Research labs and a few service operators keep asking us for a wheeled humanoid with two arms, whose upper body can rise and sink. They want it to fetch, hold and hand over things at benches and shelves, and to find its own way about. Plan on 100 a year, mid-priced: no toy, but labs pay from grants and do compare. It works indoors on level floors with joints and sills up to 4 mm, at 1.2 m/s or better. The base has to stay inside a 600 mm circle, the whole thing under 1.5 m tall when lowered and under 100 kg. The shoulders should rise by at least 250 mm.

Each arm carries 5 kg at its tool flange anywhere in its reach, which is at least 550 mm from shoulder joint to flange, and the elbow must be able to move round an obstacle while the hand stays put. The labs' own tools bolt to a 55 mm round face with six M3 threads on a 47 mm circle. Our standard gripper should take things up to 55 mm wide and 1.5 kg. It needs eyes in the head and at both hands. It mustn't tip with both arms loaded and the upper body raised.

It runs three hours at 280 W average. The customers' docks charge 48 V packs through contacts 170 mm above the floor, at the robot's back. A bystander must be able to stop it by hand; then arms and upper body stay where they are and the computer stays on. We have lathes, mills, a printing room and an assembly hall, and the usual suppliers for sheet metal, castings, forgings, extrusions, plastics, springs, circuit boards and finishing.

---

**What the loads come to**

The worst arm case is straight out and level with 5 kg at the flange. I set the lengths at 268 mm from shoulder bend to elbow, 218 to the wrist and 132.5 to the flange, so the reach is 618 mm. The payload asks 5 × 9.81 × 0.618 = 30 N m at the shoulder. The arm's own weight adds about 14 N m, so the shoulder needs 45 N m. By the same sum the elbow needs 22 N m and the wrist 8 N m.

The column lifts torso, head, arms and payload: about 34 kg, or 330 N. With both loaded arms straight forward it also sees about 90 N m of tilt. Everything heavy therefore goes into the base.

**A low, heavy base that keeps its drive wheels on the floor**

Four steered or roller-type wheels would let the robot move sideways, but they add motors and dislike sills. Two driven wheels and four swivel castors turn on the spot, which is enough inside a 600 mm circle. The base is 500 mm across, 524 over the bumper.

Rigid drive wheels among four castors would lose grip whenever the castors stand on a sill. Each 165 mm hub motor therefore sits on a sprung trailing arm with about 12 mm of droop and 4.7 mm of bump, and carries 150 N. A stop pin in an oversize hole ends both movements.

The frame is three 6.35 mm steel plates on turned posts. Aluminium would take about two thirds off the plates' mass, but here that mass is ballast. The 9.8 kg battery lies on the middle plate, strapped down.

**Raising the shoulders**

A folding waist would also raise the torso, but at a 300 mm lever its joint would hold 34 × 9.81 × 0.3 = 100 N m all day. A straight lift with a brake holds without power.

The mast is an aluminium extrusion with two closed spars. Two 15 mm profile rails carry four carriages, 200 mm apart in height; 90 N m over 0.2 m is 450 N a pair, or 225 N each. A 16 × 5 ball screw gives 300 mm of travel. Its 1.27 N m servo makes 2π × 1.27 × 0.9 / 0.005 = 1,400 N, four times the load. A ball screw runs back under load, so the servo has a brake. Rubber buffers end the travel.

The inner column slides inside a fixed sleeve, drawn 1 mm clear on each side. Scatter in two extrusions of this size can use that up, so the gap has to be worked out with the extruder's tolerances. At full height its lower end stands at 635 mm, still under the foot of the sleeve's front notch at 648.

**Seven axes from three joint sizes**

Six axes fix the hand's pose and leave the elbow no freedom, so each arm has seven. One joint size throughout would be simplest to stock. But large joints at the last three axes would add about 1.5 kg of bought parts near the hand, and some 7 N m at the shoulder. Three sizes share one layout instead:

- Large at both shoulder axes: 60 N m rated against 45.
- Medium at upper-arm roll and elbow: 30 against 22.
- Small at the last three: 10 against 8.

Planetary gears are cheaper, but 0.1° of backlash is 1.1 mm at the flange. I use 100:1 strain wave sets with crossed-roller bearings, which also carry the links' bending. A 0.75 N m motor through 100:1 at 80% gives the large joint its 60 N m.

When power drops, a sprung pin enters a six-armed disc on the motor shaft. From rest the motor can turn less than 60° first, so the joint moves under 0.6°. The disc slips on its seat if it is caught at speed.

**Links that hide screws and cables**

Each link is a hollow elbow. Milling one from solid would leave no way to hollow the bend, and die-casting tools for six shapes don't pay at 200 of each a year. They are sand-cast in A356 round a core, with 3.5 mm walls, and only the rims are machined. Joint housings and shafts are turned 6061.

The next link slides over the reducer's output ring and is held by six radial screws under a silicone band. At the large joint's 107 N m peak each screw sees 107 / (6 × 0.0335) = 530 N. Power and signal cables run from board to board through two 3.4 mm bores in each output shaft.

**Hand and head**

Jaws on slides need guides that dust can reach. Two parallelogram fingers turn on pins instead, and they stay parallel while opening to 65 mm. The price is that the tips draw back 5.5 mm from open to closed. A 200 N screw actuator pulls a crosshead, which leaves 46 N a finger open and 40 N closed. Its screw locks itself, so the grip survives a power cut.

The gripper flange bolts to the required tool face. A depth camera stands on a stalk beside each wrist, and a third looks out of the head on two small servos. These have no brakes, so the head may nod when the main switch cuts power; after a stop the 12 V supply still holds it.

**Covers for a hundred robots**

Injection moulds would wait years for their return. Skirt, chest and back are thermoformed ABS. The base shells are cut flat and bent hot. Small shapes with bosses, such as face and shoulder caps, are printed in nylon and painted.

**Power, stop circuit and moving cables**

48 V × 20 Ah = 960 Wh, which at 280 W lasts 3.4 h. The stop button opens a contactor for the wheel and lift drivers, and the enable line of the arms' 24 V. The 12 V supply stays on for the computer. Two cable loops roll beside the mast as the torso rises.

**Building and reaching it again**

1. Build and test each joint on the bench, pressing the motor shaft in while a sleeve backs the bearing's inner ring.
2. Fit running gear, battery and wheel driver to the chassis plate, then posts, floor plate, deck and base shells.
3. Build the mast with its motor and ball screw, bolt it to the deck, and lower column, sleeve and skirt over it.
4. Add torso frame and head, then the arms from shoulder to wrist, threading cables on the way, and the grippers.

For service the skirt slides up the sleeve, each base shell comes off after six screws, and a band rolls back to free a link. The battery leaves at the rear once its strap, the power board and the contactor are unscrewed.

**Check against the brief**

- Base circle 600 mm: met, 524.
- Height under 1.5 m lowered: met, 1,338 mm.
- Mass under 100 kg: 88 kg on the estimate, but not yet shown for the wider base that tipping asks for below. Three steel plates 76 mm wider, to fill the 600 mm circle, add about 9 kg and leave some 3 kg for ballast and larger covers; to be worked out with the castor stance, and weighed.
- Shoulder rise: met, 300 mm against 250.
- Reach of 550 mm: met, 618 mm to the front of the gripper's flange and 612 to the tool face behind it.
- Elbow free while the hand stays put: met by the seventh axis.
- 5 kg an arm: met at every axis by rated torque. The wrist has only 2 N m left, so the load's centre may lie about 40 mm beyond the flange.
- Tool face: met for tools whose flange fits inside 55 mm, since the face lies 5 mm deep in the wrist's rim. The rim must be turned back level with the face, and the camera stalk set back behind it, so that wider ones fit too. The gripper's screws engage 5.1 mm of thread.
- Gripper: 65 mm met, against 55. 1.5 kg needs friction of 14.7 / (2 × 40) = 0.18, which the rubber pads should give; to be tested.
- Eyes in head and hands: met, three depth cameras.
- Finding its own way: a laser scanner and three ultrasonic sensors look out of the base's front; to be tested.
- Speed: met, 1.5 m/s against 1.2.
- 4 mm sills: the wheel travel covers them. Pushing the front castors up from rest takes about 160 N, against 180 N of tyre grip at a friction of 0.6. With 5 kg on each arm it takes 185 N if the loads are drawn in, and twice that if they reach forward, as the rear castors then carry almost nothing. The robot must therefore draw its loads in before a sill, and still needs a run-up; to be tested. Stronger wheel springs must add grip; their force has to be worked out together with the wider castor stance below, as it also costs tipping margin.
- Tipping: missed at full forward and backward reach; with the loads at half that reach it stands securely at rest, as the castors' load then lies about 46 × 961 / 661 = 67 mm out, against 138. How hard it may start and brake like that, with the upper body raised, has to be worked out. With both arms straight forward the centre of mass moves 92 mm, and the castors may touch the floor only 138 mm ahead. The wheel springs' upthrust uses nearly all of that margin, so the rear castors almost lift. A small front roller catches the robot only after a lean of about 8°. Backward the sum is the same, and there is no roller at that end. Full reach forward or backward with both arms loaded is therefore not secure and must be barred until the castors stand wider. Sideways the castors' pivots stand only 92 mm from the middle, so loads held out to one side can lean the robot some 3° until a drive wheel's bump stop takes over; these too must be barred until then. Castors and front roller must therefore stand further out, for which the base may grow to the 600 mm circle; how far, and with how much ballast, has to be worked out for every direction in which the arms can reach, backward too, with the upper body raised. The model below has none of the changes named in this list yet, and it can't be released before they are in.
- Three hours at 48 V: met by the sum above with a new battery; it must be replaced once it holds less than 3 × 280 = 840 Wh.
- Dock contacts: met for height, 170 mm. Their faces lie 14 mm further in than the rear bumper's outer face, so the customers must be asked how far their docks' contacts stand out; if it is less, ours must be set further out. The docking receivers look forward, so backing onto the dock is to be tested. The receivers must move to the rear shell, beside the contacts.
- Hand stop: missed while driving, as the hub motors have no brakes and the base coasts to a halt. A relay that drops out with the contactor must switch braking resistors across the hub motors; how hard they may brake without tipping a loaded robot has to be worked out. Arms and column have brakes, whose holding is to be tested, and the computer stays on. The button's top is only 512 mm up, so one must bend to it. A second one, in series, must sit at standing reach on the torso's back, below the arm controllers; only some 30 mm are free behind the cover there, so it must be a shallow type.
- Price: not costed; bought parts, castings and assembly at 100 a year must be, before release.

Three fits also need care. The wheel arms have 0.3 mm of play in all in their forks, which scatter in the plate's thickness can use up, so each fork must be milled to its measured plate. The mast foot has 0.04 mm in all in the sleeve's depth and will want fitting or shims. The battery strap seats hard, with no pad to take up scatter; it must be bent taller to take a rubber one.

design.py (build123d, millimetres) builds the pieces and their assembly, and ends with product, the parts list, where each made piece names the folder of its shop programs. Its other words: bodies: what moves as one, the first standing still; joins: how the copies of a body hold; joints: a tree, each at 0 in the pose drawn; stops: copies that meet at the end of a range; loops: pins that close a linkage; couples: gears, screws, belts and cables; rolls: how it runs on the floor; springs: their two ends; cables: drawn only; order: each copy with the way it comes from, and how far; show: about six seconds of the product at work; along: threaded on before the wire is fixed; yearly: how many are made in a year; spec: the ratings, loads, sizes and flows of such a product; drives: what moves each axis; tools: tool points with their payload. Part 1 of 4:

FILE: design.py
"""Wheeled dual-arm humanoid on a lifting column. It faces -y; the lift is down, the arms stand ready."""

import math
from collections import defaultdict
from functools import cache
from types import SimpleNamespace as Sizes

from build123d import *


# Base
BASE_R, SHELL_T, SHELL_TOP = 250, 3, 275
PLATE_T = 6.35  # steel plates of the frame
FLOOR_Z, CHASSIS_Z, DECK_TOP = 26, 85, 281
FLOOR_TOP, CHASSIS_TOP, DECK_Z = FLOOR_Z + PLATE_T, CHASSIS_Z + PLATE_T, DECK_TOP - PLATE_T
POST_D, POSTS = 20, [(s * x, y) for x, y in ((95, -85), (222, 30), (165, 145)) for s in (1, -1)]
SHELL_SCREWS, BLOCK_ANGLES, BLOCK_R = (-75, -18, 18, 75), (-32, 32, -140, 140), 236  # degrees from the front
BUMPER_Z, BUMPER_H, BUMPER_T = 24, 18, 12
SLOT_Z, SLOT_TOP, SLOT_ANGLE, SLOT_DRAFT = 192, 240, 84.5, 0.012
SLOT_WALL = ((31.5, -170), (248, -30))  # the scanner slot's back wall, from the scanner to the side
POD_HALF, POD_FOOT, POD_Z = 64, 45, 158
EYES_X, EYE_D = (-27, 3, 27.5), 13
SONAR, SONAR_Z, SONAR_ANGLES = (50, 25), 255, (-55, 0, 55)
STRIP_Z, STRIP_H, STRIP_ANGLES = 164, 18, (15.3, 76)
SCANNER_Y, SCANNER_Z = -185, 170
TRACK, WHEEL_D, WHEEL_W = 356, 165, 45
CASTORS, CASTOR_D, CASTOR_W, CASTOR_TRAIL = [(x, y) for x in (92, -92) for y in (-156, 156)], 63, 52, 18
CASTOR_HOLES, ROLLER_Y, ROLLER_D, ROLLER_W, ROLLER_LIFT = 36, -208, 50, 30, 9.5
SWING_X, SWING_T, PIVOT, STOP_PIN, AXLE_PIN_D = 138, 12.7, (-95, 118), (-70, 118), 8  # sprung wheel arms
STOP_HOLE, STOP_OFFSET = 12.5, 1  # the stop pin's hole in the arm lies high: 12 mm of droop and 5 of bump at the axle
SWING = [s * round(math.degrees(((STOP_HOLE - AXLE_PIN_D) / 2 - s * STOP_OFFSET) / (STOP_PIN[0] - PIVOT[0])), 2) for s in (-1, 1)]
SPRING_Y, SPRING_Z, SPRING_D, SPRING_WIRE, SPRING_FITTED, SPRING_FREE = 62, 106, 32, 2.5, 90, 127  # 150 N on each drive wheel, the rest on the castors
BATTERY, BATTERY_Y, STRAP_T = (236, 180, 150), 35, 1.9
SKIRT_T, SKIRT_TOP, SKIRT_TOP_R, SKIRT_SLOPE, SKIRT_HEM = 3, 473, 121, 25, 276.5
STOP_Y, SERVICE_Z = 98, 170  # stop button and rear fittings

# Column
SLEEVE, SLEEVE_R, SLEEVE_TOP, TUBE_WALL = (175, 140), 24, 800, 3
COLUMN, COLUMN_R, COLUMN_Z, COLUMN_TOP = (167, 132), 20, 335, 950
NOTCH_W, NOTCH_Z, NOTCH_SHOULDER = 44, 648, 772
LIGHT_BAR, LIGHT_BAR_Z = (12, 95, 3), 718.5
STROKE, LEAD = 300, 5
MAST_Z, MAST_TOP, MAST_X, MAST_GAP, MAST_FRONT, RAIL_Y = DECK_TOP + 12.7, 915, 58, 33, -50, 29
MAST_PORTS = [(s * 46, y) for y in (-41, 8) for s in (1, -1)]
COLUMN_PORTS = [(x, y) for x in (72.5, -72.5) for y in (55, -55)]
FOOT_SCREWS = [(x, y) for x in (70, -70) for y in (40, -40)]
RAIL_X, RAIL_Z, RAIL_PITCH, RAIL_HOLES, RAIL_H, CARRIAGES = 44, 330, 60, 10, 28, (370, 570)  # 15 mm profile rail
SCREW_Y, MOTOR_Z, SUPPORT_Z, NUT_Z, NUT_H, BUFFER_Y, SHELF_T = -8, 448, 525, 555, 30, 34, 12
PAD_Y = RAIL_Y + RAIL_H

# Torso, neck and head. Rows steer the skin: z, half width, front y, back y, fullness
TORSO = [(760, 85, -86, 86, 3.1), (795, 96, -87, 87, 3.1), (835, 109, -91, 91, 3), (885, 127, -97, 97, 2.8), (940, 147, -102, 102, 2.5), (990, 149, -103.4, 103.4, 2.35),
         (1040, 149, -102, 102, 2.35), (1072, 148, -93, 93, 2.35), (1090, 135, -79, 79, 2.3), (1103, 112, -65, 65, 2.2), (1116, 85, -54, 54, 2.1), (1126, 54, -45, 45, 2),
         (1135, 40, -39, 39, 2), (1148, 37.5, -37.5, 37.5, 2), (1165, 37, -37, 37, 2), (1186, 37, -37, 37, 2)]
COVER_T, SEAM = 3, 0.5
HEM, COLLAR = ((103, 818), 798.5), ((57, 1127), (28, 1107), 1103)  # at the side, and in the middle
CAP_EDGE = [(134, 1100), (127, 1072), (125.5, 1019), (128, 972), (146, 940)]
GRILLE_PITCH, GRILLE_D, SPEAKER_Z, MICROPHONE_Z = 3.5, 2.4, 1001, 1049
HEAD = [(1153, 4, -68, -60, 2), (1153, 17, -74, -46, 2), (1166, 42, -81, 0, 2.1), (1190, 57, -86, 46, 2.2), (1222, 68, -88, 78, 2.25), (1262, 73.5, -88, 90, 2.25),
        (1302, 66, -79, 84, 2.2), (1327, 50, -58, 64, 2.1), (1338, 26, -28, 34, 2), (1338, 6, -5, 10, 2)]
HEAD_T, VISOR, VISOR_Z, VISOR_Y = 2.5, (94, 23), 1254.5, -92
JAW = Plane((0, -76, 1160), x_dir=(1, 0, 0), z_dir=(0, -0.4, 1))
TILT_Z, TILT, PAN = 1190, (-40, 24), 80  # chin and nape end the tilt at the collar
SHOULDER_Z, ROOT_X, ROOT_CIRCLE = 1019, 58, 68
FRAME_Z, FRAME_TOP, FRAME_Y, CHEEK_T, PANEL_T = COLUMN_TOP + 9.53, 1064, 48, 12.7, 3.04
NECK_Z, NECK_BEARING_Z, YOKE_Z = FRAME_TOP + 6.35, 1125.35, 1160
NECK_POSTS, NECK_LEGS = [(0, -23), (20, 12), (-20, 12)], [(x, y) for x in (36, -36) for y in (26, -26)]
COVER_POSTS, COVER_HOLE = [(x, z) for x in (72, -72) for z in (971, 1066)], 8.5
SERVO, SERVO_AXIS, HORN_CIRCLE = (21.4, 51, 40), 11, 14  # serial bus servo
CAMERA, CAMERA_HOLES = (90, 25, 25), 45  # depth camera, two M3 in its back

# Arms: A1 seam and A2 from the middle; A3 seam and A4 from A2; A5 seam and A6 from A4; A7 seam and flange from A6
A1_SEAM, A2_AT, A3_SEAM, A4_AT, A5_SEAM, A6_AT, A7_SEAM, FLANGE_AT = 151, 287, 130, 268, 118, 218, 85, 132.5
POSE = (0, 79.5, 56, 59, 0, 43, -90)
LIMITS, SPEEDS = (178, 130, 178, 135, 178, 128, 360), (180, 180, 225, 225, 225, 225, 225)
LINK_WALL, RIM = 3.5, 10
RING_T, BAND_T, RATIO, BAND_ANGLES = 2, 1, 100, (0, 50, 130, 180, 230, 310)  # the screws under a band clock the link, and lie clear of its neck
MOTOR_BEARING, SHAFT_BEARING, N7 = (17, 23, 4), (10, 15, 4), 0.02  # 6703 and 6700; a pressed ring's seat is so much under size, the 6700's half of it
LEAD_HOLE, KEY_HOLE = 2.6, 2.8  # for the sleeves on the leads of a motor, and of the wrist's buttons and sockets
DRIVE_FLAT, FLAT_FROM, JOURNAL = 6.9, 8.9, 0.01  # the flat that turns the wave generator; a bearing's journal is so much over size
BOARD_D, BOARD_BORE, BOARD_T, BOARD_SCREW_R, LEAD_R, BRAKE_R, BORES_AT, KEY_PADS_R = 43.6, 11, 1.2, 19.2, 18.5, 15.5, 2.25, 20.4


def joint_size(**given):
    """One size of joint. Its z runs from the face of the link that holds it toward the output."""
    j = Sizes(**given)
    j.flange_screws, j.hub_screws = j.screws  # enough for their friction to hold three times what weight and payload ask
    j.wall = j.seat - 5  # back of the housing's front wall
    j.stack_front = j.wall - 0.8 - j.overhang
    j.stack_back = j.stack_front - j.stack
    j.shield = j.stack_back - 5.5  # front of the end shield
    j.brake, j.board, j.top = j.shield - 6.5, j.shield - 10.7, j.seat + j.gear_length
    j.barrel, j.cap_circle = j.stator + 4, (j.teeth + j.gear - 2) / 2 - 0.4
    j.key, j.band_screw = j.stack_front - j.stack / 2, 4 * j.screw - 2
    j.ring_thread = j.band_screw - (j.d - j.gear) / 2 + BAND_T + 0.9
    return j


LARGE = joint_size(name="Large", d=81, band=17, circle=73, screw=3, seat=9, mouth=8, radial=12.5, step=18, stator=60, stack=16, overhang=4, air=43, frame=20,
                   gear=67, gear_length=19, teeth=50.8, hub=50, hub_circle=36, hub_screw=4, screws=(12, 12), motor_nm=0.75, rated=60, peak=107, grams=(215, 140, 69, 3.3, 188, 75))
MEDIUM = joint_size(name="Medium", d=70, band=17, circle=62, screw=3, seat=9, mouth=8, radial=12.5, step=18, stator=50, stack=12, overhang=4, air=35, frame=17,
                    gear=56, gear_length=17, teeth=43.2, hub=42, hub_circle=30, hub_screw=3, screws=(8, 12), motor_nm=0.38, rated=30, peak=70, grams=(115, 62, 44, 2.8, 109, 50))
SMALL = joint_size(name="Small", d=58, band=14.5, circle=51, screw=2.5, seat=6, mouth=5.3, radial=10.4, step=15, stator=40, stack=10, overhang=3.6, air=25.5, frame=14,
                   gear=46, gear_length=15, teeth=35.6, hub=35.2, hub_circle=30.4, hub_screw=2.5, screws=(6, 8), motor_nm=0.13, rated=10, peak=28, grams=(65, 18, 25, 2.3, 62, 30))
JOINTS = (LARGE, LARGE, MEDIUM, MEDIUM, SMALL, SMALL, SMALL)
SIZES = {j.name: j for j in JOINTS}

# A link is an elbow from a barrel (axis y) to a tube (axis z). pitch, roll: the joint at that end, and whether the link holds its housing or carries its band.
# barrel: length and corner; scoop: y of the neck's inner side, its y halfway, where it starts and ends; half: half widths along the neck; back: y of its back
LINKS = {
    "Shoulder link": Sizes(pitch=(LARGE, "housing"), roll=(LARGE, "band"), length=A2_AT - A1_SEAM, barrel=(47, 15), scoop=(6, -12, 62, 101), half=(37.5, 35, 34, 37), back=(46, 44, 42)),
    "Upper arm link": Sizes(pitch=(LARGE, "band"), roll=(MEDIUM, "housing"), length=A3_SEAM, barrel=(54, 15), scoop=(23, -8, 56, 94), half=(37, 33.5, 32, 31.5), back=(52, 45, 38)),
    "Elbow link": Sizes(pitch=(MEDIUM, "housing"), roll=(MEDIUM, "band"), length=A4_AT - A3_SEAM, barrel=(42, 13), scoop=(4, -9, 64, 100), half=(32.5, 30, 28, 31), back=(41, 37.5, 34.5)),
    "Forearm link": Sizes(pitch=(MEDIUM, "band"), roll=(SMALL, "housing"), length=A5_SEAM, barrel=(48, 13), scoop=(23, -5, 48, 80), half=(33, 28, 26, 27), back=(46, 40, 34)),
    "Wrist link": Sizes(pitch=(SMALL, "housing"), roll=(SMALL, "band"), length=A6_AT - A5_SEAM, barrel=(42, 11), scoop=(4, -6, 48, 71), half=(28.5, 26, 25, 27), back=(41, 37, 31)),
    "Hand link": Sizes(pitch=(SMALL, "band"), roll=(SMALL, "band"), length=A7_SEAM, barrel=(47, 12), scoop=(19, -8, 39, 53), half=(28, 27, 26.5, 28), back=(45, 39, 33)),
}

# Wrist and gripper, in the hand's frame: z from A6 along the tool, y toward the camera
BARREL_END, TOOL_FACE, TOOL_D, TOOL_CIRCLE, WRIST_BORE = 131.5, 126.5, 55, 47, 42
BUTTON_D, BUTTON_Z, BUTTON_ANGLES, PORT_ANGLES, PORT_Z = 13, 117, (-20, 20, 160, 200), (250, 290), 122
STALK, STALK_Z, POST_TOP, POST_W, POST_T, STALK_SCREW = (40, 22), 118, 42, 32, 15.88, (37, 120)
STALK_SCREWS, STALK_CABLE = [(9, 113.5), (-9, 113.5)], (6, 121.5)
EYE_Y, EYE_BODY, EYE_BACK, EYE_SPLIT, EYE_FRONT, EYE_WINDOW = 83, (100, 33), 95, 136, 143, (86, 18)
CORE_HALF, CORE_T, CORE_END, SIDE_T, SIDE_START, PALM = 19.5, 19, 192, 3.04, 138.5, (10.5, 217.5, 223.5)
GRIP_SCREWS = [(s * y, z) for y, z in ((16.5, 142), (16.5, 184.5), (7.5, 220.5)) for s in (1, -1)]
INNER_PIVOT, OUTER_PIVOT, FINGER_LINK, OPEN_ANGLE = (29.5, 211), (39.5, 209.5), 36, 17.5
OPENING, FINGER_TIP, FINGER_W, LINK_W, KNUCKLE_W, PIN_D = 65, 269, 17, 18.6, 12, 2.5
TAIL, TAIL_ANGLE, ACTUATOR = 16, 10, (18.9, 18, 140, 190)


def sin(a):
    return math.sin(math.radians(a))


def cos(a):
    return math.cos(math.radians(a))


REACH = (FINGER_LINK * sin(OPEN_ANGLE), FINGER_LINK * cos(OPEN_ANGLE))
INNER_END, OUTER_END = [(y + REACH[0], z + REACH[1]) for y, z in (INNER_PIVOT, OUTER_PIVOT)]
TAIL_PIN = (INNER_PIVOT[0] - TAIL * cos(TAIL_ANGLE), INNER_PIVOT[1] + TAIL * sin(TAIL_ANGLE))
CLOSING = OPEN_ANGLE + math.degrees(math.asin((OPENING / 2 - 0.1 - REACH[0]) / FINGER_LINK))
GRIP_STROKE = TAIL * (sin(TAIL_ANGLE) + sin(CLOSING - TAIL_ANGLE))

# Metric screws: pitch, clearance hole, counterbore, socket head, hexagon key
METRIC = {2: (0.4, 2.2, 4.2, 3.8, 1.5), 2.5: (0.45, 2.9, 4.8, 4.5, 2), 3: (0.5, 3.4, 5.8, 5.5, 2.5), 4: (0.7, 4.5, 7.5, 7, 3), 5: (0.8, 5.5, 9, 8.5, 4), 6: (1, 6.6, 11, 10, 5), 8: (1.25, 9, 14, 13, 6)}
UP, DOWN, FRONT, BACK, LEFT, RIGHT = (0, 0, 1), (0, 0, -1), (0, -1, 0), (0, 1, 0), (1, 0, 0), (-1, 0, 0)
ON_FACE = (Align.CENTER, Align.CENTER, Align.MIN)
CUT, KEEP = Mode.SUBTRACT, Mode.INTERSECT


# Features


def spot(point, way=UP):
    """A place on a face; way points out of the material."""
    return Location(Plane(point, z_dir=way))


def circle_of(diameter, count, z, way=UP, start=0):
    return [Rot(0, 0, start + 360 * k / count) * spot((diameter / 2, 0, z), way) for k in range(count)]


def spokes(radius, z, angles):
    return [Rot(0, 0, a) * Location(Plane((radius, 0, z), x_dir=BACK, z_dir=LEFT)) for a in angles]


def round_base(angle, z, radius=BASE_R):
    """A place on the base's outside, so many degrees from the front."""
    return spokes(radius, z, [angle - 90])[0]


def square(x, y=None):
    return [(a * x / 2, b * (y or x) / 2) for a in (1, -1) for b in (1, -1)]


def outline(points, plane=Plane.XY):
    """A flat face through corners (u, v) or (u, v, radius)."""
    face = Face(Wire.make_polygon([p[:2] for p in points]))
    for radius in sorted({p[2] for p in points if len(p) > 2}):
        face = face.fillet_2d(radius, [v for v in face.vertices() if any(p[2:] == (radius,) and math.dist(p[:2], (v.X, v.Y)) < 1e-5 for p in points)])
    return plane * (face if face.normal_at().Z > 0 else -face)


def mirrored(points):
    return [*points, *[(-p[0], *p[1:]) for p in points[::-1] if p[0]]]


def half_section(points, edge=0.3):
    """The half section (radius, z) of a round piece, with a lead-in chamfer on each outside corner."""
    points = [p for k, p in enumerate(points) if p != points[k - 1]]
    turn, out = sum(a[0] * b[1] - a[1] * b[0] for a, b in zip(points, points[1:] + points[:1])), []
    for k, p in enumerate(points):
        a, b = Vector(p) - Vector(points[k - 1]), Vector(points[(k + 1) % len(points)]) - Vector(p)
        sharp = p[0] > 0 and a.cross(b).Z * turn > 0 and abs(a.dot(b)) < 1e-6 and min(a.length, b.length) >= 2.9 * edge > 0
        out += [Vector(p) - a.normalized() * edge, Vector(p) + b.normalized() * edge] if sharp else [Vector(p)]
    return Face(Wire.make_polygon([(v.X, 0, v.Y) for v in out]))


def round_body(points, edge=0):
    return Solid.revolve(half_section(points, edge), 360, Axis.Z)


def tube(bore, outside, z0, z1):
    return [(bore / 2, z0), (outside / 2, z0), (outside / 2, z1), (bore / 2, z1)]


def block(x0, x1, y0, y1, z0, z1):
    return Solid.make_box(abs(x1 - x0), abs(y1 - y0), abs(z1 - z0), Plane((min(x0, x1), min(y0, y1), min(z0, z1))))


def sink(places, points):
    tool = round_body(points)
    add([at * tool for at in places], clean=False, mode=CUT)


def drilled(places, d, depth, above=0.0):
    sink(places, tube(0, d, -depth, above))


def tapped(places, d, depth, above=0.0):
    """A blind thread, with the tap drill's run-out under it."""
    core, deep = (d - METRIC[d][0]) / 2, depth + 2.5 * METRIC[d][0]
    sink(places, [(0, above), (d / 2, above), (d / 2, -depth), (core, -depth), (core, -deep), (0, -deep - 0.6 * core)])


def cleared(places, d, depth, counterbore=0.0):
    """Clearance holes for screws of size d; the head bears on the place, under so much counterbore."""
    hole, head = METRIC[d][1] / 2, METRIC[d][2] / 2
    sink(places, [(0, -depth), (hole, -depth), (hole, 0), *([(head, 0), (head, counterbore)] if counterbore else []), (0, counterbore)])


def countersunk(places, d, depth):
    hole, head = METRIC[d][1] / 2, 1.12 * d
    sink(places, [(0, -depth), (hole, -depth), (hole, hole - head), (head + 0.5, 0.5), (0, 0.5)])


def under(places, depth):
    return [at * Pos(0, 0, -depth) for at in places]


def flat(kind, *sizes, plane=Plane.XY):
    """One sketched shape on a plane."""
    with BuildSketch() as sketch:
        kind(*sizes)
    return plane * sketch.sketch.face()


def bar(a, b, width, plane):
    """A flat bar with round ends, from eye a to eye b."""
    middle = Vector(a) * 0.5 + Vector(b) * 0.5
    return plane * flat(SlotCenterPoint, (middle.X, middle.Y), b, width)


def folded(line, thickness, radius, plane):
    """The section of a bent strip; line is the middle of the sheet, from corner to corner."""
    points, sides = [Vector(p) for p in line], ([], [])
    ways = [(b - a).normalized() for a, b in zip(points, points[1:])]
    for k, p in enumerate(points):
        a, b = ways[max(k - 1, 0)], ways[min(k, len(ways) - 1)]
        left = Vector(-a.Y - b.Y, a.X + b.X) / (1 + a.dot(b)) * thickness / 2
        for side, s in zip(sides, (1, -1)):
            q = p + left * s
            side.append((q.X, q.Y) if a == b else (q.X, q.Y, radius if a.cross(b).Z * s > 0 else radius + thickness))
    return outline(sides[0] + sides[1][::-1], plane)


def blend(rows, count):
    """So many rows on the smooth curve that the given ones steer."""
    beyond = lambda a, b: [2 * p - q for p, q in zip(a, b)]
    steer, out = [beyond(*rows[:2]), *rows, beyond(*rows[:-3:-1])], []
    for i in range(count):
        u = i * (len(rows) - 1) / (count - 1)
        k = min(int(u), len(rows) - 2)
        t = u - k
        share = ((1 - t) ** 3, 3 * t**3 - 6 * t * t + 4, -3 * t**3 + 3 * t * t + 3 * t + 1, t**3)
        out.append([sum(w * row[n] for w, row in zip(share, steer[k : k + 4])) / 6 for n in range(len(rows[0]))])
    return out


def oval(a, b, half, fullness, count=48):
    """A section from a to b in the middle plane, half wide to each side; fullness 2 is an ellipse."""
    a, b, out = Vector(0, *a), Vector(0, *b), []
    for k in range(count):
        c, s = cos(360 * k / count), sin(360 * k / count) * (k != count // 2)
        r = (abs(c) ** fullness + abs(s) ** fullness) ** (-1 / fullness)
        out.append((a + b) / 2 + (b - a) / 2 * (r * c) + Vector(half * r * s, 0, 0))
    return out


def inset(rings, wall, closed=False):
    """The same sections, one wall further in."""
    out = []
    for i, ring in enumerate(rings):
        middle, end = sum(ring, Vector()) / len(ring), i in (0, len(rings) - 1)
        if end and closed:
            out.append([p + Vector(0, 0, -wall if i else wall) for p in ring])
            continue
        ways = [p - middle if end else (ring[(k + 1) % len(ring)] - ring[k - 1]).cross(rings[i + 1][k] - rings[i - 1][k]) for k, p in enumerate(ring)]
        sign = math.copysign(wall, sum(w.dot(p - middle) for w, p in zip(ways, ring)))
        out.append([p - w.normalized() * sign for p, w in zip(ring, ways)])
    return out


def lofted(rings):
    """A smooth solid through sections that are symmetric about the middle plane."""
    last = len(rings[0]) // 2
    side = Face.make_surface_from_array_of_points([[p if 0 < k < last else Vector(0, p.Y, p.Z) for k, p in enumerate(ring[: last + 1])] for ring in rings], tol=0.03, min_deg=3)
    ends = [Face(Wire([e, e.mirror(Plane.YZ)])) for e in side.edges() if abs((e @ 0.5).X) > 0.01]
    return Solid(Shell([side, side.mirror(Plane.YZ), *ends])).fix()


def across(y):
    """The plane at y that is drawn in x and z; it faces the front."""
    return Plane.XZ.offset(-y)


def beside(x):
    """The plane at x that is drawn in y and z."""
    return Plane.YZ.offset(x)


# Standard parts


@cache
def make_screw(standard, d, length):
    head, key = METRIC[d][3] / 2, METRIC[d][4] if standard == "ISO4762" else METRIC[d][4] * 0.8
    top, crown = {"ISO4762": (d, [(d / 2, 0), (head, 0), (head, 0.9 * d), (head - 0.1 * d, d)]),
                  "ISO7380": (0.55 * d, [(d / 2, 0), (0.95 * d, 0), (0.95 * d, 0.08 * d), (0.8 * d, 0.3 * d), (0.42 * d, 0.55 * d)]),
                  "ISO10642": (0, [(d / 2, -0.62 * d), (1.12 * d, 0)])}[standard]
    with BuildPart() as screw:
        revolve(half_section([(0, -length), (0.38 * d, -length), (d / 2, 0.12 * d - length), *crown, (0, top)], 0), Axis.Z)
        extrude(flat(RegularPolygon, key / 2, 6, False, plane=Plane.XY.offset(top)), -0.45 * d, mode=CUT)
    return screw.part


@cache
def make_set_screw(d, length):
    with BuildPart() as screw:
        revolve(half_section(tube(0, d, -length, 0), 0.5), Axis.Z)
        extrude(flat(RegularPolygon, d / 4, 6, False), -0.6 * d, mode=CUT)
    return screw.part


@cache
def make_tapping_screw(length):
    with BuildPart() as screw:
        revolve(half_section([(0, -length), (0.3, -length), (1.45, 2.3 - length), (1.45, 0), (2.75, 0), (2.75, 1.4), (1.8, 2.4), (0, 2.4)], 0), Axis.Z)
        add([block(-1.4, 1.4, -0.3, 0.3, 1, 3), block(-0.3, 0.3, -1.4, 1.4, 1, 3)], mode=CUT)
    return screw.part


@cache
def make_ring(bore, outside, z0, z1, edge=0.3):
    """Pins, bushes, inserts, magnet rings and the rings of bearings."""
    with BuildPart() as ring:
        revolve(half_section(tube(bore, outside, z0, z1), edge), Axis.Z)
    return ring.part


def make_bearing_ring(bore, outside, width, outer):
    middle = bore + 0.32 * (outside - bore)
    return make_ring(middle + 0.1, outside, 0, width, 0.3) if outer else make_ring(bore, middle, 0, width, 0.3)


@cache
def make_box_unit(x, y, z, screw=4):
    """A bought unit in a ribbed case, with an ear for one screw at each end."""
    with BuildPart() as unit:
        extrude(flat(RectangleRounded, x, y, 3), z)
        extrude(flat(RectangleRounded, x + 24, 16, 3), 2)
        add([block(k * x / 8 - 1.5, k * x / 8 + 1.5, -y, y, z - 2, z) for k in range(-3, 4)], mode=CUT)
        extrude([at * outline([(-3, -4), (3, -4), (3, 2.5), (1.5, 4), (-3, 4)]) for at in sockets(x, y, z)], -3)
        cleared(ears(x), screw, 2)
    return unit.part


def sockets(x, y, z):
    """Two keyed sockets at each end of a case."""
    return [Location(Plane((s * (x / 2 + 3), t * max(y / 4, 8), z / 2 + 2), x_dir=UP, z_dir=(s, 0, 0))) for s in (1, -1) for t in (1, -1)]


def ears(x):
    return [spot((s * (x / 2 + 6), 0, 2)) for s in (1, -1)]


@cache
def make_depth_camera():
    with BuildPart() as camera:
        extrude(flat(SlotOverall, *CAMERA[:2]), CAMERA[2])
        drilled([spot((x, 0, CAMERA[2])) for x in (-32, -17.5, 11, 32)], 9, 0.5)
        drilled(camera_holes(), 3, 4)
    return camera.part


def camera_holes():
    return [spot((s * CAMERA_HOLES / 2, 0, 0), DOWN) for s in (1, -1)]


# Joint modules


def flange_screws(j):
    return circle_of(j.circle, j.flange_screws, RING_T)


def hub_screws(j):
    return circle_of(j.hub_circle, j.hub_screws, j.wall + (2.7 if j is SMALL else 0), DOWN, 30)


def band_screws(j):
    return spokes(j.d / 2 - BAND_T - 0.2, j.radial, BAND_ANGLES)


def cap_screws(j):
    return circle_of(j.cap_circle, 3, j.top + 2.5, UP, 30)


def board_screws(j):
    return circle_of(2 * BOARD_SCREW_R, 2, j.board - BOARD_T, DOWN)


@cache
def joint_housing(size):
    j = SIZES[size]
    bearing, stator = (MOTOR_BEARING[1] - N7) / 2, j.stator / 2
    with BuildPart() as housing:
        revolve(half_section([
            (j.barrel / 2 - 0.1, j.shield - 3), (j.barrel / 2 - 0.1, j.shield + 3), (j.barrel / 2, j.shield + 3.5), (j.barrel / 2, 0), (j.d / 2, 0), (j.d / 2, RING_T), (j.gear / 2 - 0.5, RING_T), (j.gear / 2 - 0.5, j.seat),
            (12.79, j.seat), (12.79, j.seat + 1), (bearing - 1, j.seat + 1), (bearing - 1, j.wall + 4), (bearing, j.wall + 4), (bearing, j.wall),
            (stator - 1.3, j.wall), (stator - 1.3, j.stack_front), (stator + 0.025, j.stack_front), (stator + 0.025, j.shield + 1), (stator + 0.5, j.shield + 1), (stator + 0.5, j.shield - 3)]), Axis.Z)
        cleared(flange_screws(j), j.screw, RING_T)
        cleared(hub_screws(j), j.hub_screw, 5, 2.7 if j is SMALL else 0)
    return housing.part


@cache
def end_shield(size):
    j = SIZES[size]
    bearing, spigot = (MOTOR_BEARING[1] - N7) / 2, j.stator / 2 + 0.545  # pressed into the housing, 0.09 tight
    with BuildPart() as shield:
        revolve(half_section([
            (spigot, j.shield), (spigot, j.shield - 3), (j.barrel / 2, j.shield - 3), *([(j.barrel / 2, j.shield - 6), (22, j.shield - 6)] if j is not SMALL else []), (22, j.board),
            (17, j.board), (17, j.shield - 6), (bearing - 1, j.shield - 6), (bearing - 1, j.shield - 4), (bearing, j.shield - 4), (bearing, j.shield)]), Axis.Z)
        sink([spot((0, BRAKE_R, j.shield))], [(0, 0), (3, 0), (3, -5), (1.2, -5), (1.2, -6), (0, -6)])  # brake solenoid and its pin
        for y, hole, room in ((LEAD_R, 2.2, 2.2), (-LEAD_R, LEAD_HOLE, 5)):  # the leads of brake and motor, and room for their solder joints
            sink([spot((0, y, j.board), DOWN)], [(0, 0), (2.75, 0), (2.75, -room), (hole / 2, -room), (hole / 2, j.board - j.shield), (0, j.board - j.shield)])
        tapped(under(board_screws(j), BOARD_T), 2, 4.4)
    return shield.part


@cache
def motor_shaft(size):
    j = SIZES[size]
    seat, bore, end = (MOTOR_BEARING[0] + JOURNAL) / 2, (SHAFT_BEARING[1] - N7 / 2) / 2, j.brake - 1.5
    with BuildPart() as shaft:
        revolve(half_section([
            (7.51, j.top - 5.1), (7.51, j.top - 9.4), (seat, j.top - 9.4), (seat, j.wall), (9.5, j.wall), (9.5, j.stack_front), (seat, j.stack_front), (seat, end),
            (bore, end), (bore, end + 4), (5.7, end + 4), (5.7, j.top - 5.1)]), Axis.Z)
        extrude(flat(SlotOverall, 6.04, 2.02, 90, plane=Plane((7.3, 0, j.key), x_dir=BACK, z_dir=LEFT)), 2, mode=CUT)  # DIN 6885 key 2 x 2 x 6
        add(block(DRIVE_FLAT, 9, -9, 9, j.top - FLAT_FROM, j.top), mode=CUT)
    return shaft.part


@cache
def output_shaft(size):
    j = SIZES[size]
    seat, end = (SHAFT_BEARING[0] + JOURNAL) / 2, j.brake - 2.7
    with BuildPart() as shaft:
        revolve(half_section([(0, j.top + 2.5), (j.gear / 2 - 1.1, j.top + 2.5), (j.gear / 2 - 1.1, j.top), (j.teeth / 2 + 0.08, j.top), (j.teeth / 2 + 0.08, j.top - 0.4),
                              (5.7, j.top - 0.4), (5.7, j.top - 0.9), (seat, j.top - 0.9), (seat, end), (0, end)]), Axis.Z)
        drilled([spot((s * BORES_AT, 0, j.top + 2.5)) for s in (1, -1)], 3.4, j.top + 2.5 - end)  # one bore for power, one for signals
        cleared(cap_screws(j), 2, 2.5)
    return shaft.part


@cache
def shield_plate(size):
    j = SIZES[size]
    with BuildPart() as plate:
        revolve(half_section(tube(24, j.stator + 0.4, 0, 0.46), 0), Axis.Z)
        drilled([spot((0, -LEAD_R, 0.46))], LEAD_HOLE, 0.46)
    return plate.part


def make_large_housing(): return joint_housing("Large")
def make_medium_housing(): return joint_housing("Medium")
def make_small_housing(): return joint_housing("Small")
def make_large_end_shield(): return end_shield("Large")
def make_medium_end_shield(): return end_shield("Medium")
def make_small_end_shield(): return end_shield("Small")
def make_large_motor_shaft(): return motor_shaft("Large")
def make_medium_motor_shaft(): return motor_shaft("Medium")
def make_small_motor_shaft(): return motor_shaft("Small")
def make_large_output_shaft(): return output_shaft("Large")
def make_medium_output_shaft(): return output_shaft("Medium")
def make_small_output_shaft(): return output_shaft("Small")
def make_large_shield_plate(): return shield_plate("Large")
def make_medium_shield_plate(): return shield_plate("Medium")
def make_small_shield_plate(): return shield_plate("Small")
def make_large_band(): return band(LARGE)
def make_medium_band(): return band(MEDIUM)
def make_small_band(): return band(SMALL)


def band(j):
    """It is 2% under its seat, and stretched on."""
    return make_ring(round(0.98 * (j.d - 2 * BAND_T) - 0.05, 1), j.d, RING_T + 0.4, j.band - 0.1, 0)


def make_rotor_spacer():
    return make_ring(17.1, 19, 0, 5.5)


@cache
def make_brake_star():
    with BuildPart() as star:
        with BuildSketch():
            Circle(BRAKE_R + 1.1)
            with PolarLocations(BRAKE_R + 1.5, 6, 30):
                RectangleRounded(5.6, 12, 1.2, mode=CUT)
            Circle(MOTOR_BEARING[0] / 2 - 0.01, mode=CUT)
        extrude(amount=1.52)
    return star.part


@cache
def make_joint_board():
    with BuildPart() as board:
        revolve(half_section(tube(BOARD_BORE, BOARD_D, 0, BOARD_T), 0), Axis.Z)
        cleared(circle_of(2 * BOARD_SCREW_R, 2, BOARD_T), 2, BOARD_T)
    return board.part


@cache
def make_stator(size):
    j = SIZES[size]
    front, back, inner, outer = j.stack_front, j.stack_back, j.air / 2, j.stator / 2
    with BuildPart() as stator:
        revolve(half_section([(inner, front), (inner + 0.5, front), (inner + 0.5, front + j.overhang), (outer - 1.8, front + j.overhang), (outer - 1.8, front), (outer, front),
                              (outer, back), (outer - 1.8, back), (outer - 1.8, back - j.overhang), (inner + 0.5, back - j.overhang), (inner + 0.5, back), (inner, back)], 0), Axis.Z)
        add(block(-3, 3, 1.5 - LEAD_R, 2.5 - outer, back - 1, back - j.overhang))  # where the leads leave
    return stator.part


@cache
def make_rotor(size):
    j = SIZES[size]
    with BuildPart() as rotor:
        revolve(half_section(tube(17.03, j.air - 1, j.stack_back, j.stack_front)), Axis.Z)
        add(block(0, 9.5, -1.02, 1.02, j.stack_back, j.stack_front), mode=CUT)
    return rotor.part


@cache
def make_rotor_key():
    with BuildPart() as key:
        extrude(flat(SlotOverall, 6, 2, 90, plane=Plane((7.3, 0, 0), x_dir=BACK, z_dir=LEFT)), 2)
    return key.part


@cache
def make_flexspline(size):
    """The cup on its hub, which is also the inner ring of the output bearing."""
    j = SIZES[size]
    hub, cup, race = j.hub / 2, j.teeth / 2, j.seat + 2.7
    with BuildPart() as flexspline:
        revolve(half_section([(13.1, j.seat), (hub, j.seat), (hub, race - 0.95), (hub - 0.95, race), (hub, race + 0.95), (hub, j.seat + 4.6), (hub - 1, j.seat + 5.2), (cup, j.seat + 5.2), (cup, j.top - 0.9),
                              (cup - 0.5, j.top - 0.9), (cup - 0.5, j.seat + 5.5), (10.5, j.seat + 5.5), (10.5, j.seat + 4), (11.5, j.seat + 4), (11.5, j.seat + 1.8), (12.8, j.seat + 1.8), (12.8, j.seat + 0.3)], 0), Axis.Z)
        drilled(circle_of(j.hub_circle, j.hub_screws, j.seat, DOWN, 30), j.hub_screw, 5.5)
    return flexspline.part


@cache
def make_rollers(size):
    j = SIZES[size]
    r, z = j.hub / 2 + 0.25, j.seat + 2.7
    with BuildPart() as rollers:
        revolve(half_section([(r - 1.15, z), (r, z - 1.15), (r + 1.15, z), (r, z + 1.15)], 0), Axis.Z)
    return rollers.part


@cache
def make_rigid_ring(size):
    """The toothed output ring, which is also the outer ring of the output bearing."""
    j = SIZES[size]
    hub, cup, race, outer = j.hub / 2 + 0.5, j.teeth / 2, j.seat + 2.7, j.gear / 2
    with BuildPart() as ring:
        revolve(half_section([(hub, j.seat + 0.5), (outer, j.seat + 0.5), (outer, j.step), (outer - 1, j.step), (outer - 1, j.top), (cup + 0.1, j.top), (cup + 0.1, j.top - 6.5), (cup + 0.8, j.top - 7.5),
                              (cup + 0.8, j.seat + 4.8), (hub, j.seat + 4.4), (hub, race + 0.95), (hub + 0.95, race), (hub, race - 0.95)]), Axis.Z)
        drilled(spokes(outer, j.radial, BAND_ANGLES), j.screw, j.ring_thread)
        drilled(under(cap_screws(j), 2.5), 2, 4.2)
    return ring.part


@cache
def make_wave_generator(size):
    j = SIZES[size]
    bore, rim, top = (SHAFT_BEARING[1] - N7 / 2) / 2, j.teeth / 2 - 0.6, j.top - 0.9
    with BuildPart() as generator:
        revolve(half_section([(bore, top), (rim - 3.4, top), (rim - 3.4, top - 1), (rim - 1, top - 1), (rim - 1, top), (rim, top), (rim, top - 5.5), (10, top - 5.5), (10, top - 8.5), (bore, top - 8.5)]), Axis.Z)
        add(block(DRIVE_FLAT + 0.03, 8, -4, 4, top - 7.8, top - 4.3))  # its bore has a flat
    return generator.part


@cache
def make_brake_solenoid():
    with BuildPart() as solenoid:
        revolve(half_section([(0, 0), (2.98, 0), (2.98, -5), (1, -5), (1, -6.2), (0, -6.2)]), Axis.Z)
    return solenoid.part


@cache
def make_o_ring():
    with BuildPart() as ring:
        Torus(12, 0.5)
    return ring.part


# Arm links


def ports(name):
    """The frames of the joints at a link's barrel and tube."""
    link = LINKS[name]
    return (Location(Plane((0, 0, 0), x_dir=LEFT, z_dir=FRONT if link.pitch[1] == "housing" else BACK)),
            Location(Plane((0, 0, link.length), x_dir=LEFT, z_dir=UP if link.roll[1] == "housing" else DOWN)))


def link_rings(name):
    link = LINKS[name]
    (pitch, at_pitch), (roll, at_roll), (long, corner), (neck, halfway, start, end) = link.pitch, link.roll, link.barrel, link.scoop
    r, tube_r = pitch.d / 2, roll.d / 2
    y, z, middle = pitch.band * (at_pitch == "band"), link.length - roll.band * (at_roll == "band"), (start + end) / 2
    step = (neck - y) / 5
    rows = [  # inner side y, z; outer side y, z; half width; fullness
        (y, r, y, -r, r, 2),
        (y + step, r, y + 0.4 * (long - corner - y), -r, r, 2),
        (y + 2 * step, r, long - corner, -r, r, 2),
        (y + 3 * step, r + 0.5, long, corner - r, r, 2.2),
        (y + 4 * step, r + 1.5, long, 0, link.half[0], 2.7),
        (neck, r + 4.5, link.back[0], 0.8 * r, link.half[1], 2.6),
        (neck, start, link.back[1], start, link.half[2], 2.4),
        (halfway, middle, link.back[2], middle, link.half[3], 2.2),
        *[(-tube_r, h, tube_r, h, tube_r, 2) for h in (end, (end + z) / 2, z)]]
    return [oval(row[:2], row[2:4], *row[4:]) for row in blend(rows, 41)]


@cache
def link_skin(name):
    return lofted(link_rings(name))


def rim_depth(j, kind):
    return -RIM if kind == "housing" else j.step + 3


@cache
def link_room(name):
    """The cored hollow between the two rims."""
    link, room = LINKS[name], lofted(inset(link_rings(name), LINK_WALL))
    for at, (j, kind), reach in zip(ports(name), (link.pitch, link.roll), (9, 20)):
        room = room.cut(at * round_body(tube(0, j.d + 2 * reach, rim_depth(j, kind), 2 if kind == "housing" else 0)))
    return room


def seat(j, kind):
    """The bore that takes a joint's housing, or its output ring up to a shoulder."""
    if kind == "housing":
        r = j.barrel / 2 + 0.03
        return [(0, 1), (r + 1.4, 1), (r, -0.4), (r, -RIM - 0.5), (0, -RIM - 0.5)]
    r = j.gear / 2 + 0.02
    return [(0, j.mouth - 1), (r + 1.4, j.mouth - 1), (r, j.mouth + 0.4), (r, j.step), (r - 0.8, j.step), (r - 0.8, j.step + 3.5), (0, j.step + 3.5)]


@cache
def arm_link(name):
    ends = list(zip(ports(name), (LINKS[name].pitch, LINKS[name].roll)))
    with BuildPart() as link:
        add(link_skin(name))
        add([at * round_body(tube(0, j.d - 2 * BAND_T, j.mouth, j.band)) for at, (j, kind) in ends if kind == "band"])
        add(link_room(name), mode=CUT)
        add([at * round_body(seat(j, kind)) for at, (j, kind) in ends], mode=CUT)
        for at, (j, kind) in ends:
            if kind == "housing":
                tapped([at * p for p in under(flange_screws(j), RING_T)], j.screw, 6.8)
            else:
                countersunk([at * p for p in band_screws(j)], j.screw, 7)
    return link.part


def make_shoulder_link(): return arm_link("Shoulder link")
def make_upper_arm_link(): return arm_link("Upper arm link")
def make_elbow_link(): return arm_link("Elbow link")
def make_forearm_link(): return arm_link("Forearm link")
def make_wrist_link(): return arm_link("Wrist link")
def make_hand_link(): return arm_link("Hand link")


ROOT_LENGTH = A1_SEAM - ROOT_X


def cap_fixings():
    return spokes(LARGE.d / 2, 116 - A1_SEAM, (90, 270))


@cache
def make_arm_root():
    r, bore = LARGE.d / 2, LARGE.barrel / 2 + 0.03
    with BuildPart() as root:
        revolve(half_section([(bore, 0), (r, 0), (r, -ROOT_LENGTH), (24.98, -ROOT_LENGTH), (24.98, -ROOT_LENGTH - 4), (20, -ROOT_LENGTH - 4), (20, 16 - ROOT_LENGTH), (bore, 16 - ROOT_LENGTH)], 0.5), Axis.Z)
        tapped(under(flange_screws(LARGE), RING_T), 3, 6.8)
        tapped(circle_of(ROOT_CIRCLE, 6, -ROOT_LENGTH, DOWN), 6, 13.5)
        tapped(cap_fixings(), 3, 5.6)
    return root.part


# Wrist, camera and gripper

WRIST_PORT = Location(Plane((0, 0, A7_SEAM), x_dir=LEFT, z_dir=DOWN))
WRIST_R = SMALL.d / 2


def tool_screws():
    return circle_of(TOOL_CIRCLE, 6, FLANGE_AT - 3.1, UP, 30)


def stalk_screws():
    return [spot((s * (STALK[0] / 2 - 2.6), *STALK_SCREW), (s, 0, 0)) for s in (1, -1)]


@cache
def make_wrist_barrel():
    bore = SMALL.barrel / 2 + 0.03
    with BuildPart() as barrel:
        revolve(half_section([(bore, A7_SEAM), (WRIST_R, A7_SEAM), (WRIST_R, BARREL_END), (TOOL_D / 2, BARREL_END), (TOOL_D / 2, TOOL_FACE), (WRIST_BORE / 2, TOOL_FACE), (WRIST_BORE / 2, 118.5), (bore, 118.5)]), Axis.Z)
        tapped([WRIST_PORT * p for p in under(flange_screws(SMALL), RING_T)], 2.5, 6.8)
        tapped(circle_of(TOOL_CIRCLE, 6, TOOL_FACE, UP, 30), 3, 5.9)
        sink(spokes(WRIST_R, BUTTON_Z, BUTTON_ANGLES), [(0, 0), (BUTTON_D / 2, 0), (BUTTON_D / 2, -2.5), (KEY_HOLE / 2, -2.5), (KEY_HOLE / 2, -10), (0, -10)])
        sink(spokes(WRIST_R, PORT_Z, PORT_ANGLES), [(0, 0), (3.5, 0), (3.5, -5), (KEY_HOLE / 2, -5), (KEY_HOLE / 2, -10), (0, -10)])
        drilled([spot((x, WRIST_R, z), BACK) for x, z in STALK_SCREWS], 3, 11)
        drilled([spot((STALK_CABLE[0], WRIST_R, STALK_CABLE[1]), BACK)], 4, 12)
    return barrel.part


@cache
def make_wrist_button():
    with BuildPart() as button:
        revolve(half_section(tube(0, BUTTON_D - 0.4, -2.5, 0)), Axis.Z)
        add(Solid.make_cylinder(WRIST_R - 0.3, 20, Plane((0, -10, -WRIST_R), z_dir=BACK)), mode=KEEP)
    return button.part


@cache
def make_camera_post():
    with BuildPart() as post:
        with BuildSketch(Plane.XY.offset(STALK_Z - POST_T / 2)):
            with Locations((0, POST_TOP - 15)):
                RectangleRounded(POST_W, 30, 2)
            Circle(WRIST_R, mode=CUT)
        extrude(amount=POST_T)
        cleared([spot((x, POST_TOP, z), BACK) for x, z in STALK_SCREWS], 3, 20)
        drilled([spot((STALK_CABLE[0], POST_TOP, STALK_CABLE[1]), BACK)], 4, 20)
        tapped(under(stalk_screws(), 1.4), 2.5, 5.1)
    return post.part


EYE_CAMERA = Pos(0, EYE_Y, EYE_SPLIT - CAMERA[2] + 1)


def eye(z, grow=0.0):
    return flat(SlotOverall, EYE_BODY[0] + 2 * grow, EYE_BODY[1] + 2 * grow, plane=Plane((0, EYE_Y, z)))


@cache
def make_camera_stalk():
    level = lambda y: Plane((0, y, STALK_Z), x_dir=LEFT, z_dir=BACK)
    with BuildPart() as stalk:
        extrude(eye(EYE_BACK), EYE_SPLIT - EYE_BACK)
        fillet(stalk.edges().group_by(Axis.Z)[0], 12)
        loft([flat(RectangleRounded, STALK[0] + wide, STALK[1] + deep, 6 + deep / 2, plane=level(y))
              for y, wide, deep in ((18, 0, 0), (30, 0, 0), (42, 0, 0), (52, 0.5, 0.2), (60, 3, 1.5), (65, 9, 4), (69, 20, 9))])
        add(Solid.make_cylinder(WRIST_R + 0.1, 60, Plane((0, 0, A7_SEAM))), mode=CUT)
        extrude(flat(SlotOverall, CAMERA[0] + 2, CAMERA[1] + 2, plane=Plane(EYE_CAMERA)), CAMERA[2], mode=CUT)
        extrude(flat(RectangleRounded, POST_W + 0.4, POST_T + 0.4, 0.5, plane=level(18)), 56, mode=CUT)
        add([block(s * (POST_W / 2 + 0.02), s * (POST_W / 2 + 0.5), 32, POST_TOP - 0.5, STALK_Z - 2.5, STALK_Z + 5.5) for s in (1, -1)])  # pads that the screws draw onto the post
        cleared([EYE_CAMERA * p for p in under(camera_holes(), -3)], 3, 3, 20)
        cleared(stalk_screws(), 2.5, 2, 4)
    return stalk.part


@cache
def make_camera_bezel():
    front = Plane((0, EYE_Y, EYE_FRONT))
    with BuildPart() as bezel:
        loft([eye(EYE_SPLIT), eye(EYE_FRONT - 3, -1.2), eye(EYE_FRONT, -3.5)])
        extrude(flat(SlotOverall, CAMERA[0] + 2, CAMERA[1] + 2, plane=Plane((0, EYE_Y, EYE_SPLIT))), 2, mode=CUT)
        extrude(flat(SlotOverall, EYE_WINDOW[0] - 3, EYE_WINDOW[1] - 3, plane=front), -7, mode=CUT)
        extrude(flat(SlotOverall, EYE_WINDOW[0] + 0.3, EYE_WINDOW[1] + 0.3, plane=front), -2.3, mode=CUT)
    return bezel.part


@cache
def make_camera_window():
    with BuildPart() as window:
        extrude(flat(SlotOverall, *EYE_WINDOW), 2)
    return window.part


def core_screws():
    return [spot((0, s * 12.5, TOOL_FACE + 3.2), DOWN) for s in (1, -1)]


def side_screws(s):
    return [spot((s * (CORE_T / 2 + SIDE_T - 2), y, z), (s, 0, 0)) for y, z in GRIP_SCREWS]


@cache
def make_gripper_flange():
    with BuildPart() as flange:
        revolve(half_section(tube(8, TOOL_D - 0.06, TOOL_FACE, FLANGE_AT)), Axis.Z)
        cleared(tool_screws(), 3, 3, 3.1)
        cleared(core_screws(), 3, 3, 3.2)
    return flange.part


@cache
def make_gripper_core():
    _, high, back, front = ACTUATOR
    pocket = high / 2 + 0.05
    with BuildPart() as core:
        extrude(outline(mirrored([(CORE_HALF, FLANGE_AT), (CORE_HALF, CORE_END), (5, CORE_END), (5, front + 0.05), (pocket, front + 0.05, 2.9), (pocket, back - 0.05, 2.9)]), beside(-CORE_T / 2)), CORE_T)
        drilled([spot((CORE_T / 2, y, z), LEFT) for y, z in GRIP_SCREWS[:4]], 2, CORE_T)
        tapped([spot((0, s * 12.5, FLANGE_AT), DOWN) for s in (1, -1)], 3, 6)
        drilled([spot((0, 0, FLANGE_AT), DOWN)], 6, back - FLANGE_AT)
    return core.part


@cache
def make_palm():
    half, back, front = PALM
    with BuildPart() as palm:
        add(block(-CORE_T / 2, CORE_T / 2, -half, half, back, front))
        drilled([spot((CORE_T / 2, y, z), LEFT) for y, z in GRIP_SCREWS[4:]], 2, CORE_T)
    return palm.part


@cache
def make_gripper_side():
    with BuildPart() as side:
        extrude(outline(mirrored([(CORE_HALF, SIDE_START, 3), (CORE_HALF, 199, 14), (44, 205.5, 3.6), (44, 213.5, 3.6), (PALM[0] + 1, PALM[2], 12)]), beside(CORE_T / 2)), SIDE_T)
        cleared(side_screws(1), 2, 2, 2)
        drilled([spot((CORE_T / 2 + SIDE_T, s * y, z), LEFT) for y, z in (INNER_PIVOT, OUTER_PIVOT) for s in (1, -1)], PIN_D + 0.1, SIDE_T)
    return side.part

def pin_holes(points, d):
    drilled([spot((LINK_W / 2, *p), LEFT) for p in points], d, LINK_W)


INNER_LINK_AT, FORK_START, FORK_FLOOR = Pos(0, *INNER_PIVOT) * Rot(-OPEN_ANGLE, 0, 0), 24, 3.25


@cache
def make_inner_link():
    """Along z from its pivot, with a short tail for the crosshead."""
    slot, plane = KNUCKLE_W / 2 + 0.2, beside(-LINK_W / 2)
    end, tail = (0, FINGER_LINK), (-TAIL * cos(OPEN_ANGLE - TAIL_ANGLE), -TAIL * sin(OPEN_ANGLE - TAIL_ANGLE))
    with BuildPart() as link:
        extrude([bar((0, 0), end, 6.5, plane), bar((0, 0), tail, 5.5, plane)], LINK_W)
        fillet([e for e in link.edges().filter_by(Axis.X) if -3.3 < e.center().Y < -1 and abs(e.center().Z) < 4], 2.5)
        add([Solid.extrude(flat(RectangleRounded, 2 * slot, 40, 2.5, plane=across(10).shift_origin((0, 10, FORK_START + 20))), (0, -20, 0)), block(-slot, slot, -30, -FORK_FLOOR, -10, 10)], mode=CUT)  # forks for the finger and the crosshead
        pin_holes(((0, 0), end, tail), PIN_D - 0.02)
    return link.part


@cache
def make_outer_link():
    with BuildPart() as link:
        extrude(bar(OUTER_PIVOT, OUTER_END, 5.5, beside(-SIDE_T / 2)), SIDE_T)
        pin_holes((OUTER_PIVOT, OUTER_END), PIN_D - 0.02)
    return link.part


@cache
def make_finger():
    (y, z), face = INNER_END, OPENING / 2 + 1
    with BuildPart() as finger:
        extrude([bar(INNER_END, OUTER_END, 6.5, beside(-KNUCKLE_W / 2)), outline([(y + 8, z), (y + 1, z + 9), (face, z + 9), (face, z + 4), (y - 2, z)], beside(-KNUCKLE_W / 2))], KNUCKLE_W)
        extrude(outline([(face, z + 4), (y + 1, z + 4), (y + 1, z + 9), (y - 0.5, FINGER_TIP), (face, FINGER_TIP)], beside(-FINGER_W / 2)), FINGER_W)
        pin_holes((INNER_END, OUTER_END), PIN_D + 0.1)
    return finger.part


@cache
def make_finger_pad():
    with BuildPart() as pad:
        extrude(flat(RectangleRounded, FINGER_W, 18, 1), 1)
    return pad.part


@cache
def make_crosshead():
    y, z = TAIL_PIN
    half = PIN_D / 2 + 0.05
    with BuildPart() as head:
        extrude(outline(mirrored([(20.5, z - 4), (20.5, z - half), (y - 2.5, z - half, 1.25), (y - 2.5, z + half, 1.25), (20.5, z + half), (20.5, PALM[1])]), beside(-4)), 8)
        drilled([spot((0, 0, z - 4), DOWN)], 3, PALM[1] - z + 4)
    return head.part


@cache
def make_gripper_actuator():
    wide, high, back, front = ACTUATOR
    with BuildPart() as case:
        extrude(flat(RectangleRounded, high, front - back, 3, plane=Plane((-wide / 2, 0, (back + front) / 2), x_dir=BACK, z_dir=LEFT)), wide)
        drilled([spot((0, 0, front))], 5.1, 12 + GRIP_STROKE)
    return case.part


@cache
def make_gripper_rod():
    z = TAIL_PIN[1] - 4
    with BuildPart() as rod:
        revolve(half_section([(0, ACTUATOR[3] - 12), (2.5, ACTUATOR[3] - 12), (2.5, z), (1.5, z), (1.5, z + 6), (0, z + 6)]), Axis.Z)
    return rod.part


# Base frame and running gear


def posts(z, way=UP):
    return [spot((x, y, z), way) for x, y in POSTS]


def shell_screws(turn):
    """From below, through the floor plate into the shell's lower blocks."""
    return [Rot(0, 0, a + turn - 90) * spot((BLOCK_R, 0, FLOOR_Z), DOWN) for a in SHELL_SCREWS]


def bumper_leads(turn):
    return [round_base(turn + 12, FLOOR_TOP + 5)]


def castor_screws(x, y):
    """From below, so that a castor is changed with the covers on."""
    return [spot((x + u, y + v, CHASSIS_Z - 4), DOWN) for u, v in square(CASTOR_HOLES)]


def fork_screws(s):
    return [spot((s * SWING_X, y, CHASSIS_Z), DOWN) for y in (PIVOT[0] - 8, STOP_PIN[0] - 4)]


def spring_screws():
    return [spot((s * SWING_X, SPRING_Y, DECK_TOP)) for s in (1, -1)]


def strap_screws():
    return [spot((x, BATTERY_Y + s * (BATTERY[1] / 2 + 16), CHASSIS_TOP + STRAP_T)) for x in (25, -25) for s in (1, -1)]


def stand_screws():
    return [spot((x, SCANNER_Y + 52, CHASSIS_TOP + STRAP_T)) for x in (20, -20)]


def scanner_screws():
    return [spot((x, SCANNER_Y + y, SCANNER_Z - STRAP_T), DOWN) for x, y in square(44)]


def skirt_screws():
    return [Rot(0, 0, a - 90) * Pos(BLOCK_R, 0, DECK_TOP + SKIRT_T) for a in BLOCK_ANGLES]


def power_board_screws():
    return [POWER_BOARD * Pos(x, y, POWER_BOARD_SIZE[2]) for x, y in square(*POWER_HOLES)]


POWER_BOARD, POWER_BOARD_SIZE, POWER_HOLES, TERMINALS = Pos(0, 190, CHASSIS_TOP + 8), (90, 52, 1.6), (80, 42), (24, 15)
# Bought units: case, place, rating, grams
CHASSIS_UNITS = {
    "Wheel driver": ((110, 36, 80), Pos(0, -104, CHASSIS_TOP), "two-axis hub motor servo driver 48 V, 2 x 15 A, with base controller and inertial unit", 620),
    "Contactor": ((40, 40, 55), Pos(105, 185, CHASSIS_TOP) * Rot(0, 0, -40), "DC contactor 48 V 50 A, coil 48 V", 260)}
DECK_UNITS = {
    "Computer": ((110, 66, 58), Pos(0, 122, DECK_TOP), "embedded computer, 12 cores, 64 GB, 12 V 60 W, with fan", 1100),
    "Ethernet switch": ((100, 56, 26), Pos(0, -125, DECK_TOP), "Ethernet switch, 5 ports, 12 V 3 W", 240),
    "Lift driver": ((110, 56, 38), Pos(135, -20, DECK_TOP) * Rot(0, 0, 90), "servo driver 48 V 20 A with Ethernet and brake output", 380),
    "Converter": ((120, 60, 42), Pos(-135, -25, DECK_TOP) * Rot(0, 0, 90), "DC converter 48 V to 24 V 25 A with enable input, and 12 V 10 A", 780)}
CHASSIS_WAYS, DECK_WAYS = [(-62, -70), (62, -70)], [(-110, 100), (110, 100), (-82, -116)]  # cable holes
DECK_VENTS_Y = 181
BUSHES = {"Chassis": (20, PLATE_T), "Deck": (32, PLATE_T), "Loop": (18, TUBE_WALL), "Panel": (12, PANEL_T)}  # their bushes: hole and wall


def unit_screws(units):
    return [at * p for case, at, *_ in units.values() for p in ears(case[0])]


@cache
def make_floor_plate():
    with BuildPart() as plate:
        with BuildSketch(Plane.XY.offset(FLOOR_Z)):
            Circle(BASE_R - SHELL_T)
            with Locations(*CASTORS):
                Circle(57, mode=CUT)
            with Locations(*[(s * TRACK / 2, 0) for s in (1, -1)]):
                RectangleRounded(WHEEL_W + 8, WHEEL_D, 6, mode=CUT)
            with Locations((0, ROLLER_Y)):
                RectangleRounded(46, 58, 6, mode=CUT)
        extrude(amount=PLATE_T)
        countersunk(posts(FLOOR_Z, DOWN), 8, PLATE_T)
        countersunk(shell_screws(0) + shell_screws(180), 3, PLATE_T)
    return plate.part


@cache
def make_chassis_plate():
    with BuildPart() as plate:
        with BuildSketch(Plane.XY.offset(CHASSIS_Z)):
            Circle(BASE_R - 9)
            for s in (1, -1):
                add(outline([(s * x, y, 3) for x, y in ((128, -62), (151, -62), (151, -89), (205, -89), (205, 89), (118, 89), (118, -24), (128, -24))]), mode=CUT)
            with Locations(*CHASSIS_WAYS):
                Circle(BUSHES["Chassis"][0] / 2, mode=CUT)
        extrude(amount=PLATE_T)
        top = lambda places: [spot((p.position.X, p.position.Y, CHASSIS_TOP)) for p in places]
        cleared(posts(CHASSIS_TOP), 8, PLATE_T)
        cleared(top(fork_screws(1) + fork_screws(-1)), 6, PLATE_T)
        drilled(top(strap_screws() + [p for c in [*CASTORS, (0, ROLLER_Y)] for p in castor_screws(*c)]), 5, PLATE_T)
        drilled(top(stand_screws() + unit_screws(CHASSIS_UNITS)), 4, PLATE_T)
        drilled(top(power_board_screws()), 3, PLATE_T)
    return plate.part


@cache
def make_deck():
    with BuildPart() as deck:
        with BuildSketch(Plane.XY.offset(DECK_Z)):
            Circle(BASE_R - 7)
            with Locations(*DECK_WAYS):
                Circle(BUSHES["Deck"][0] / 2, mode=CUT)
            with Locations((0, DECK_VENTS_Y), (0, -DECK_VENTS_Y)), GridLocations(16, 0, 9, 1):  # air for the computer and the converter
                SlotOverall(36, 8, 90, mode=CUT)
        extrude(amount=PLATE_T)
        top = lambda places: [spot((p.position.X, p.position.Y, DECK_TOP)) for p in places]
        countersunk(posts(DECK_TOP), 6, PLATE_T)
        countersunk(spring_screws(), 6, PLATE_T)
        cleared(top(skirt_screws()), 3, PLATE_T)
        drilled([spot((x, y, DECK_TOP)) for x, y in FOOT_SCREWS], 6, PLATE_T)
        drilled(top(unit_screws(DECK_UNITS)), 4, PLATE_T)
    return deck.part


@cache
def make_frame_post():
    high = DECK_Z - CHASSIS_TOP
    with BuildPart() as post:
        revolve(half_section(tube(0, POST_D, 0, high), 0.5), Axis.Z)
        tapped([spot((0, 0, 0), DOWN)], 8, 17)
        tapped([spot((0, 0, high))], 6, 15.5)
    return post.part


def make_frame_spacer():
    return make_ring(9, POST_D, 0, CHASSIS_Z - FLOOR_TOP, 0.5)


SEAT_Z, FORK_SILL, FORK_TOP = SPRING_Z - 4, 101, PIVOT[1] + 12
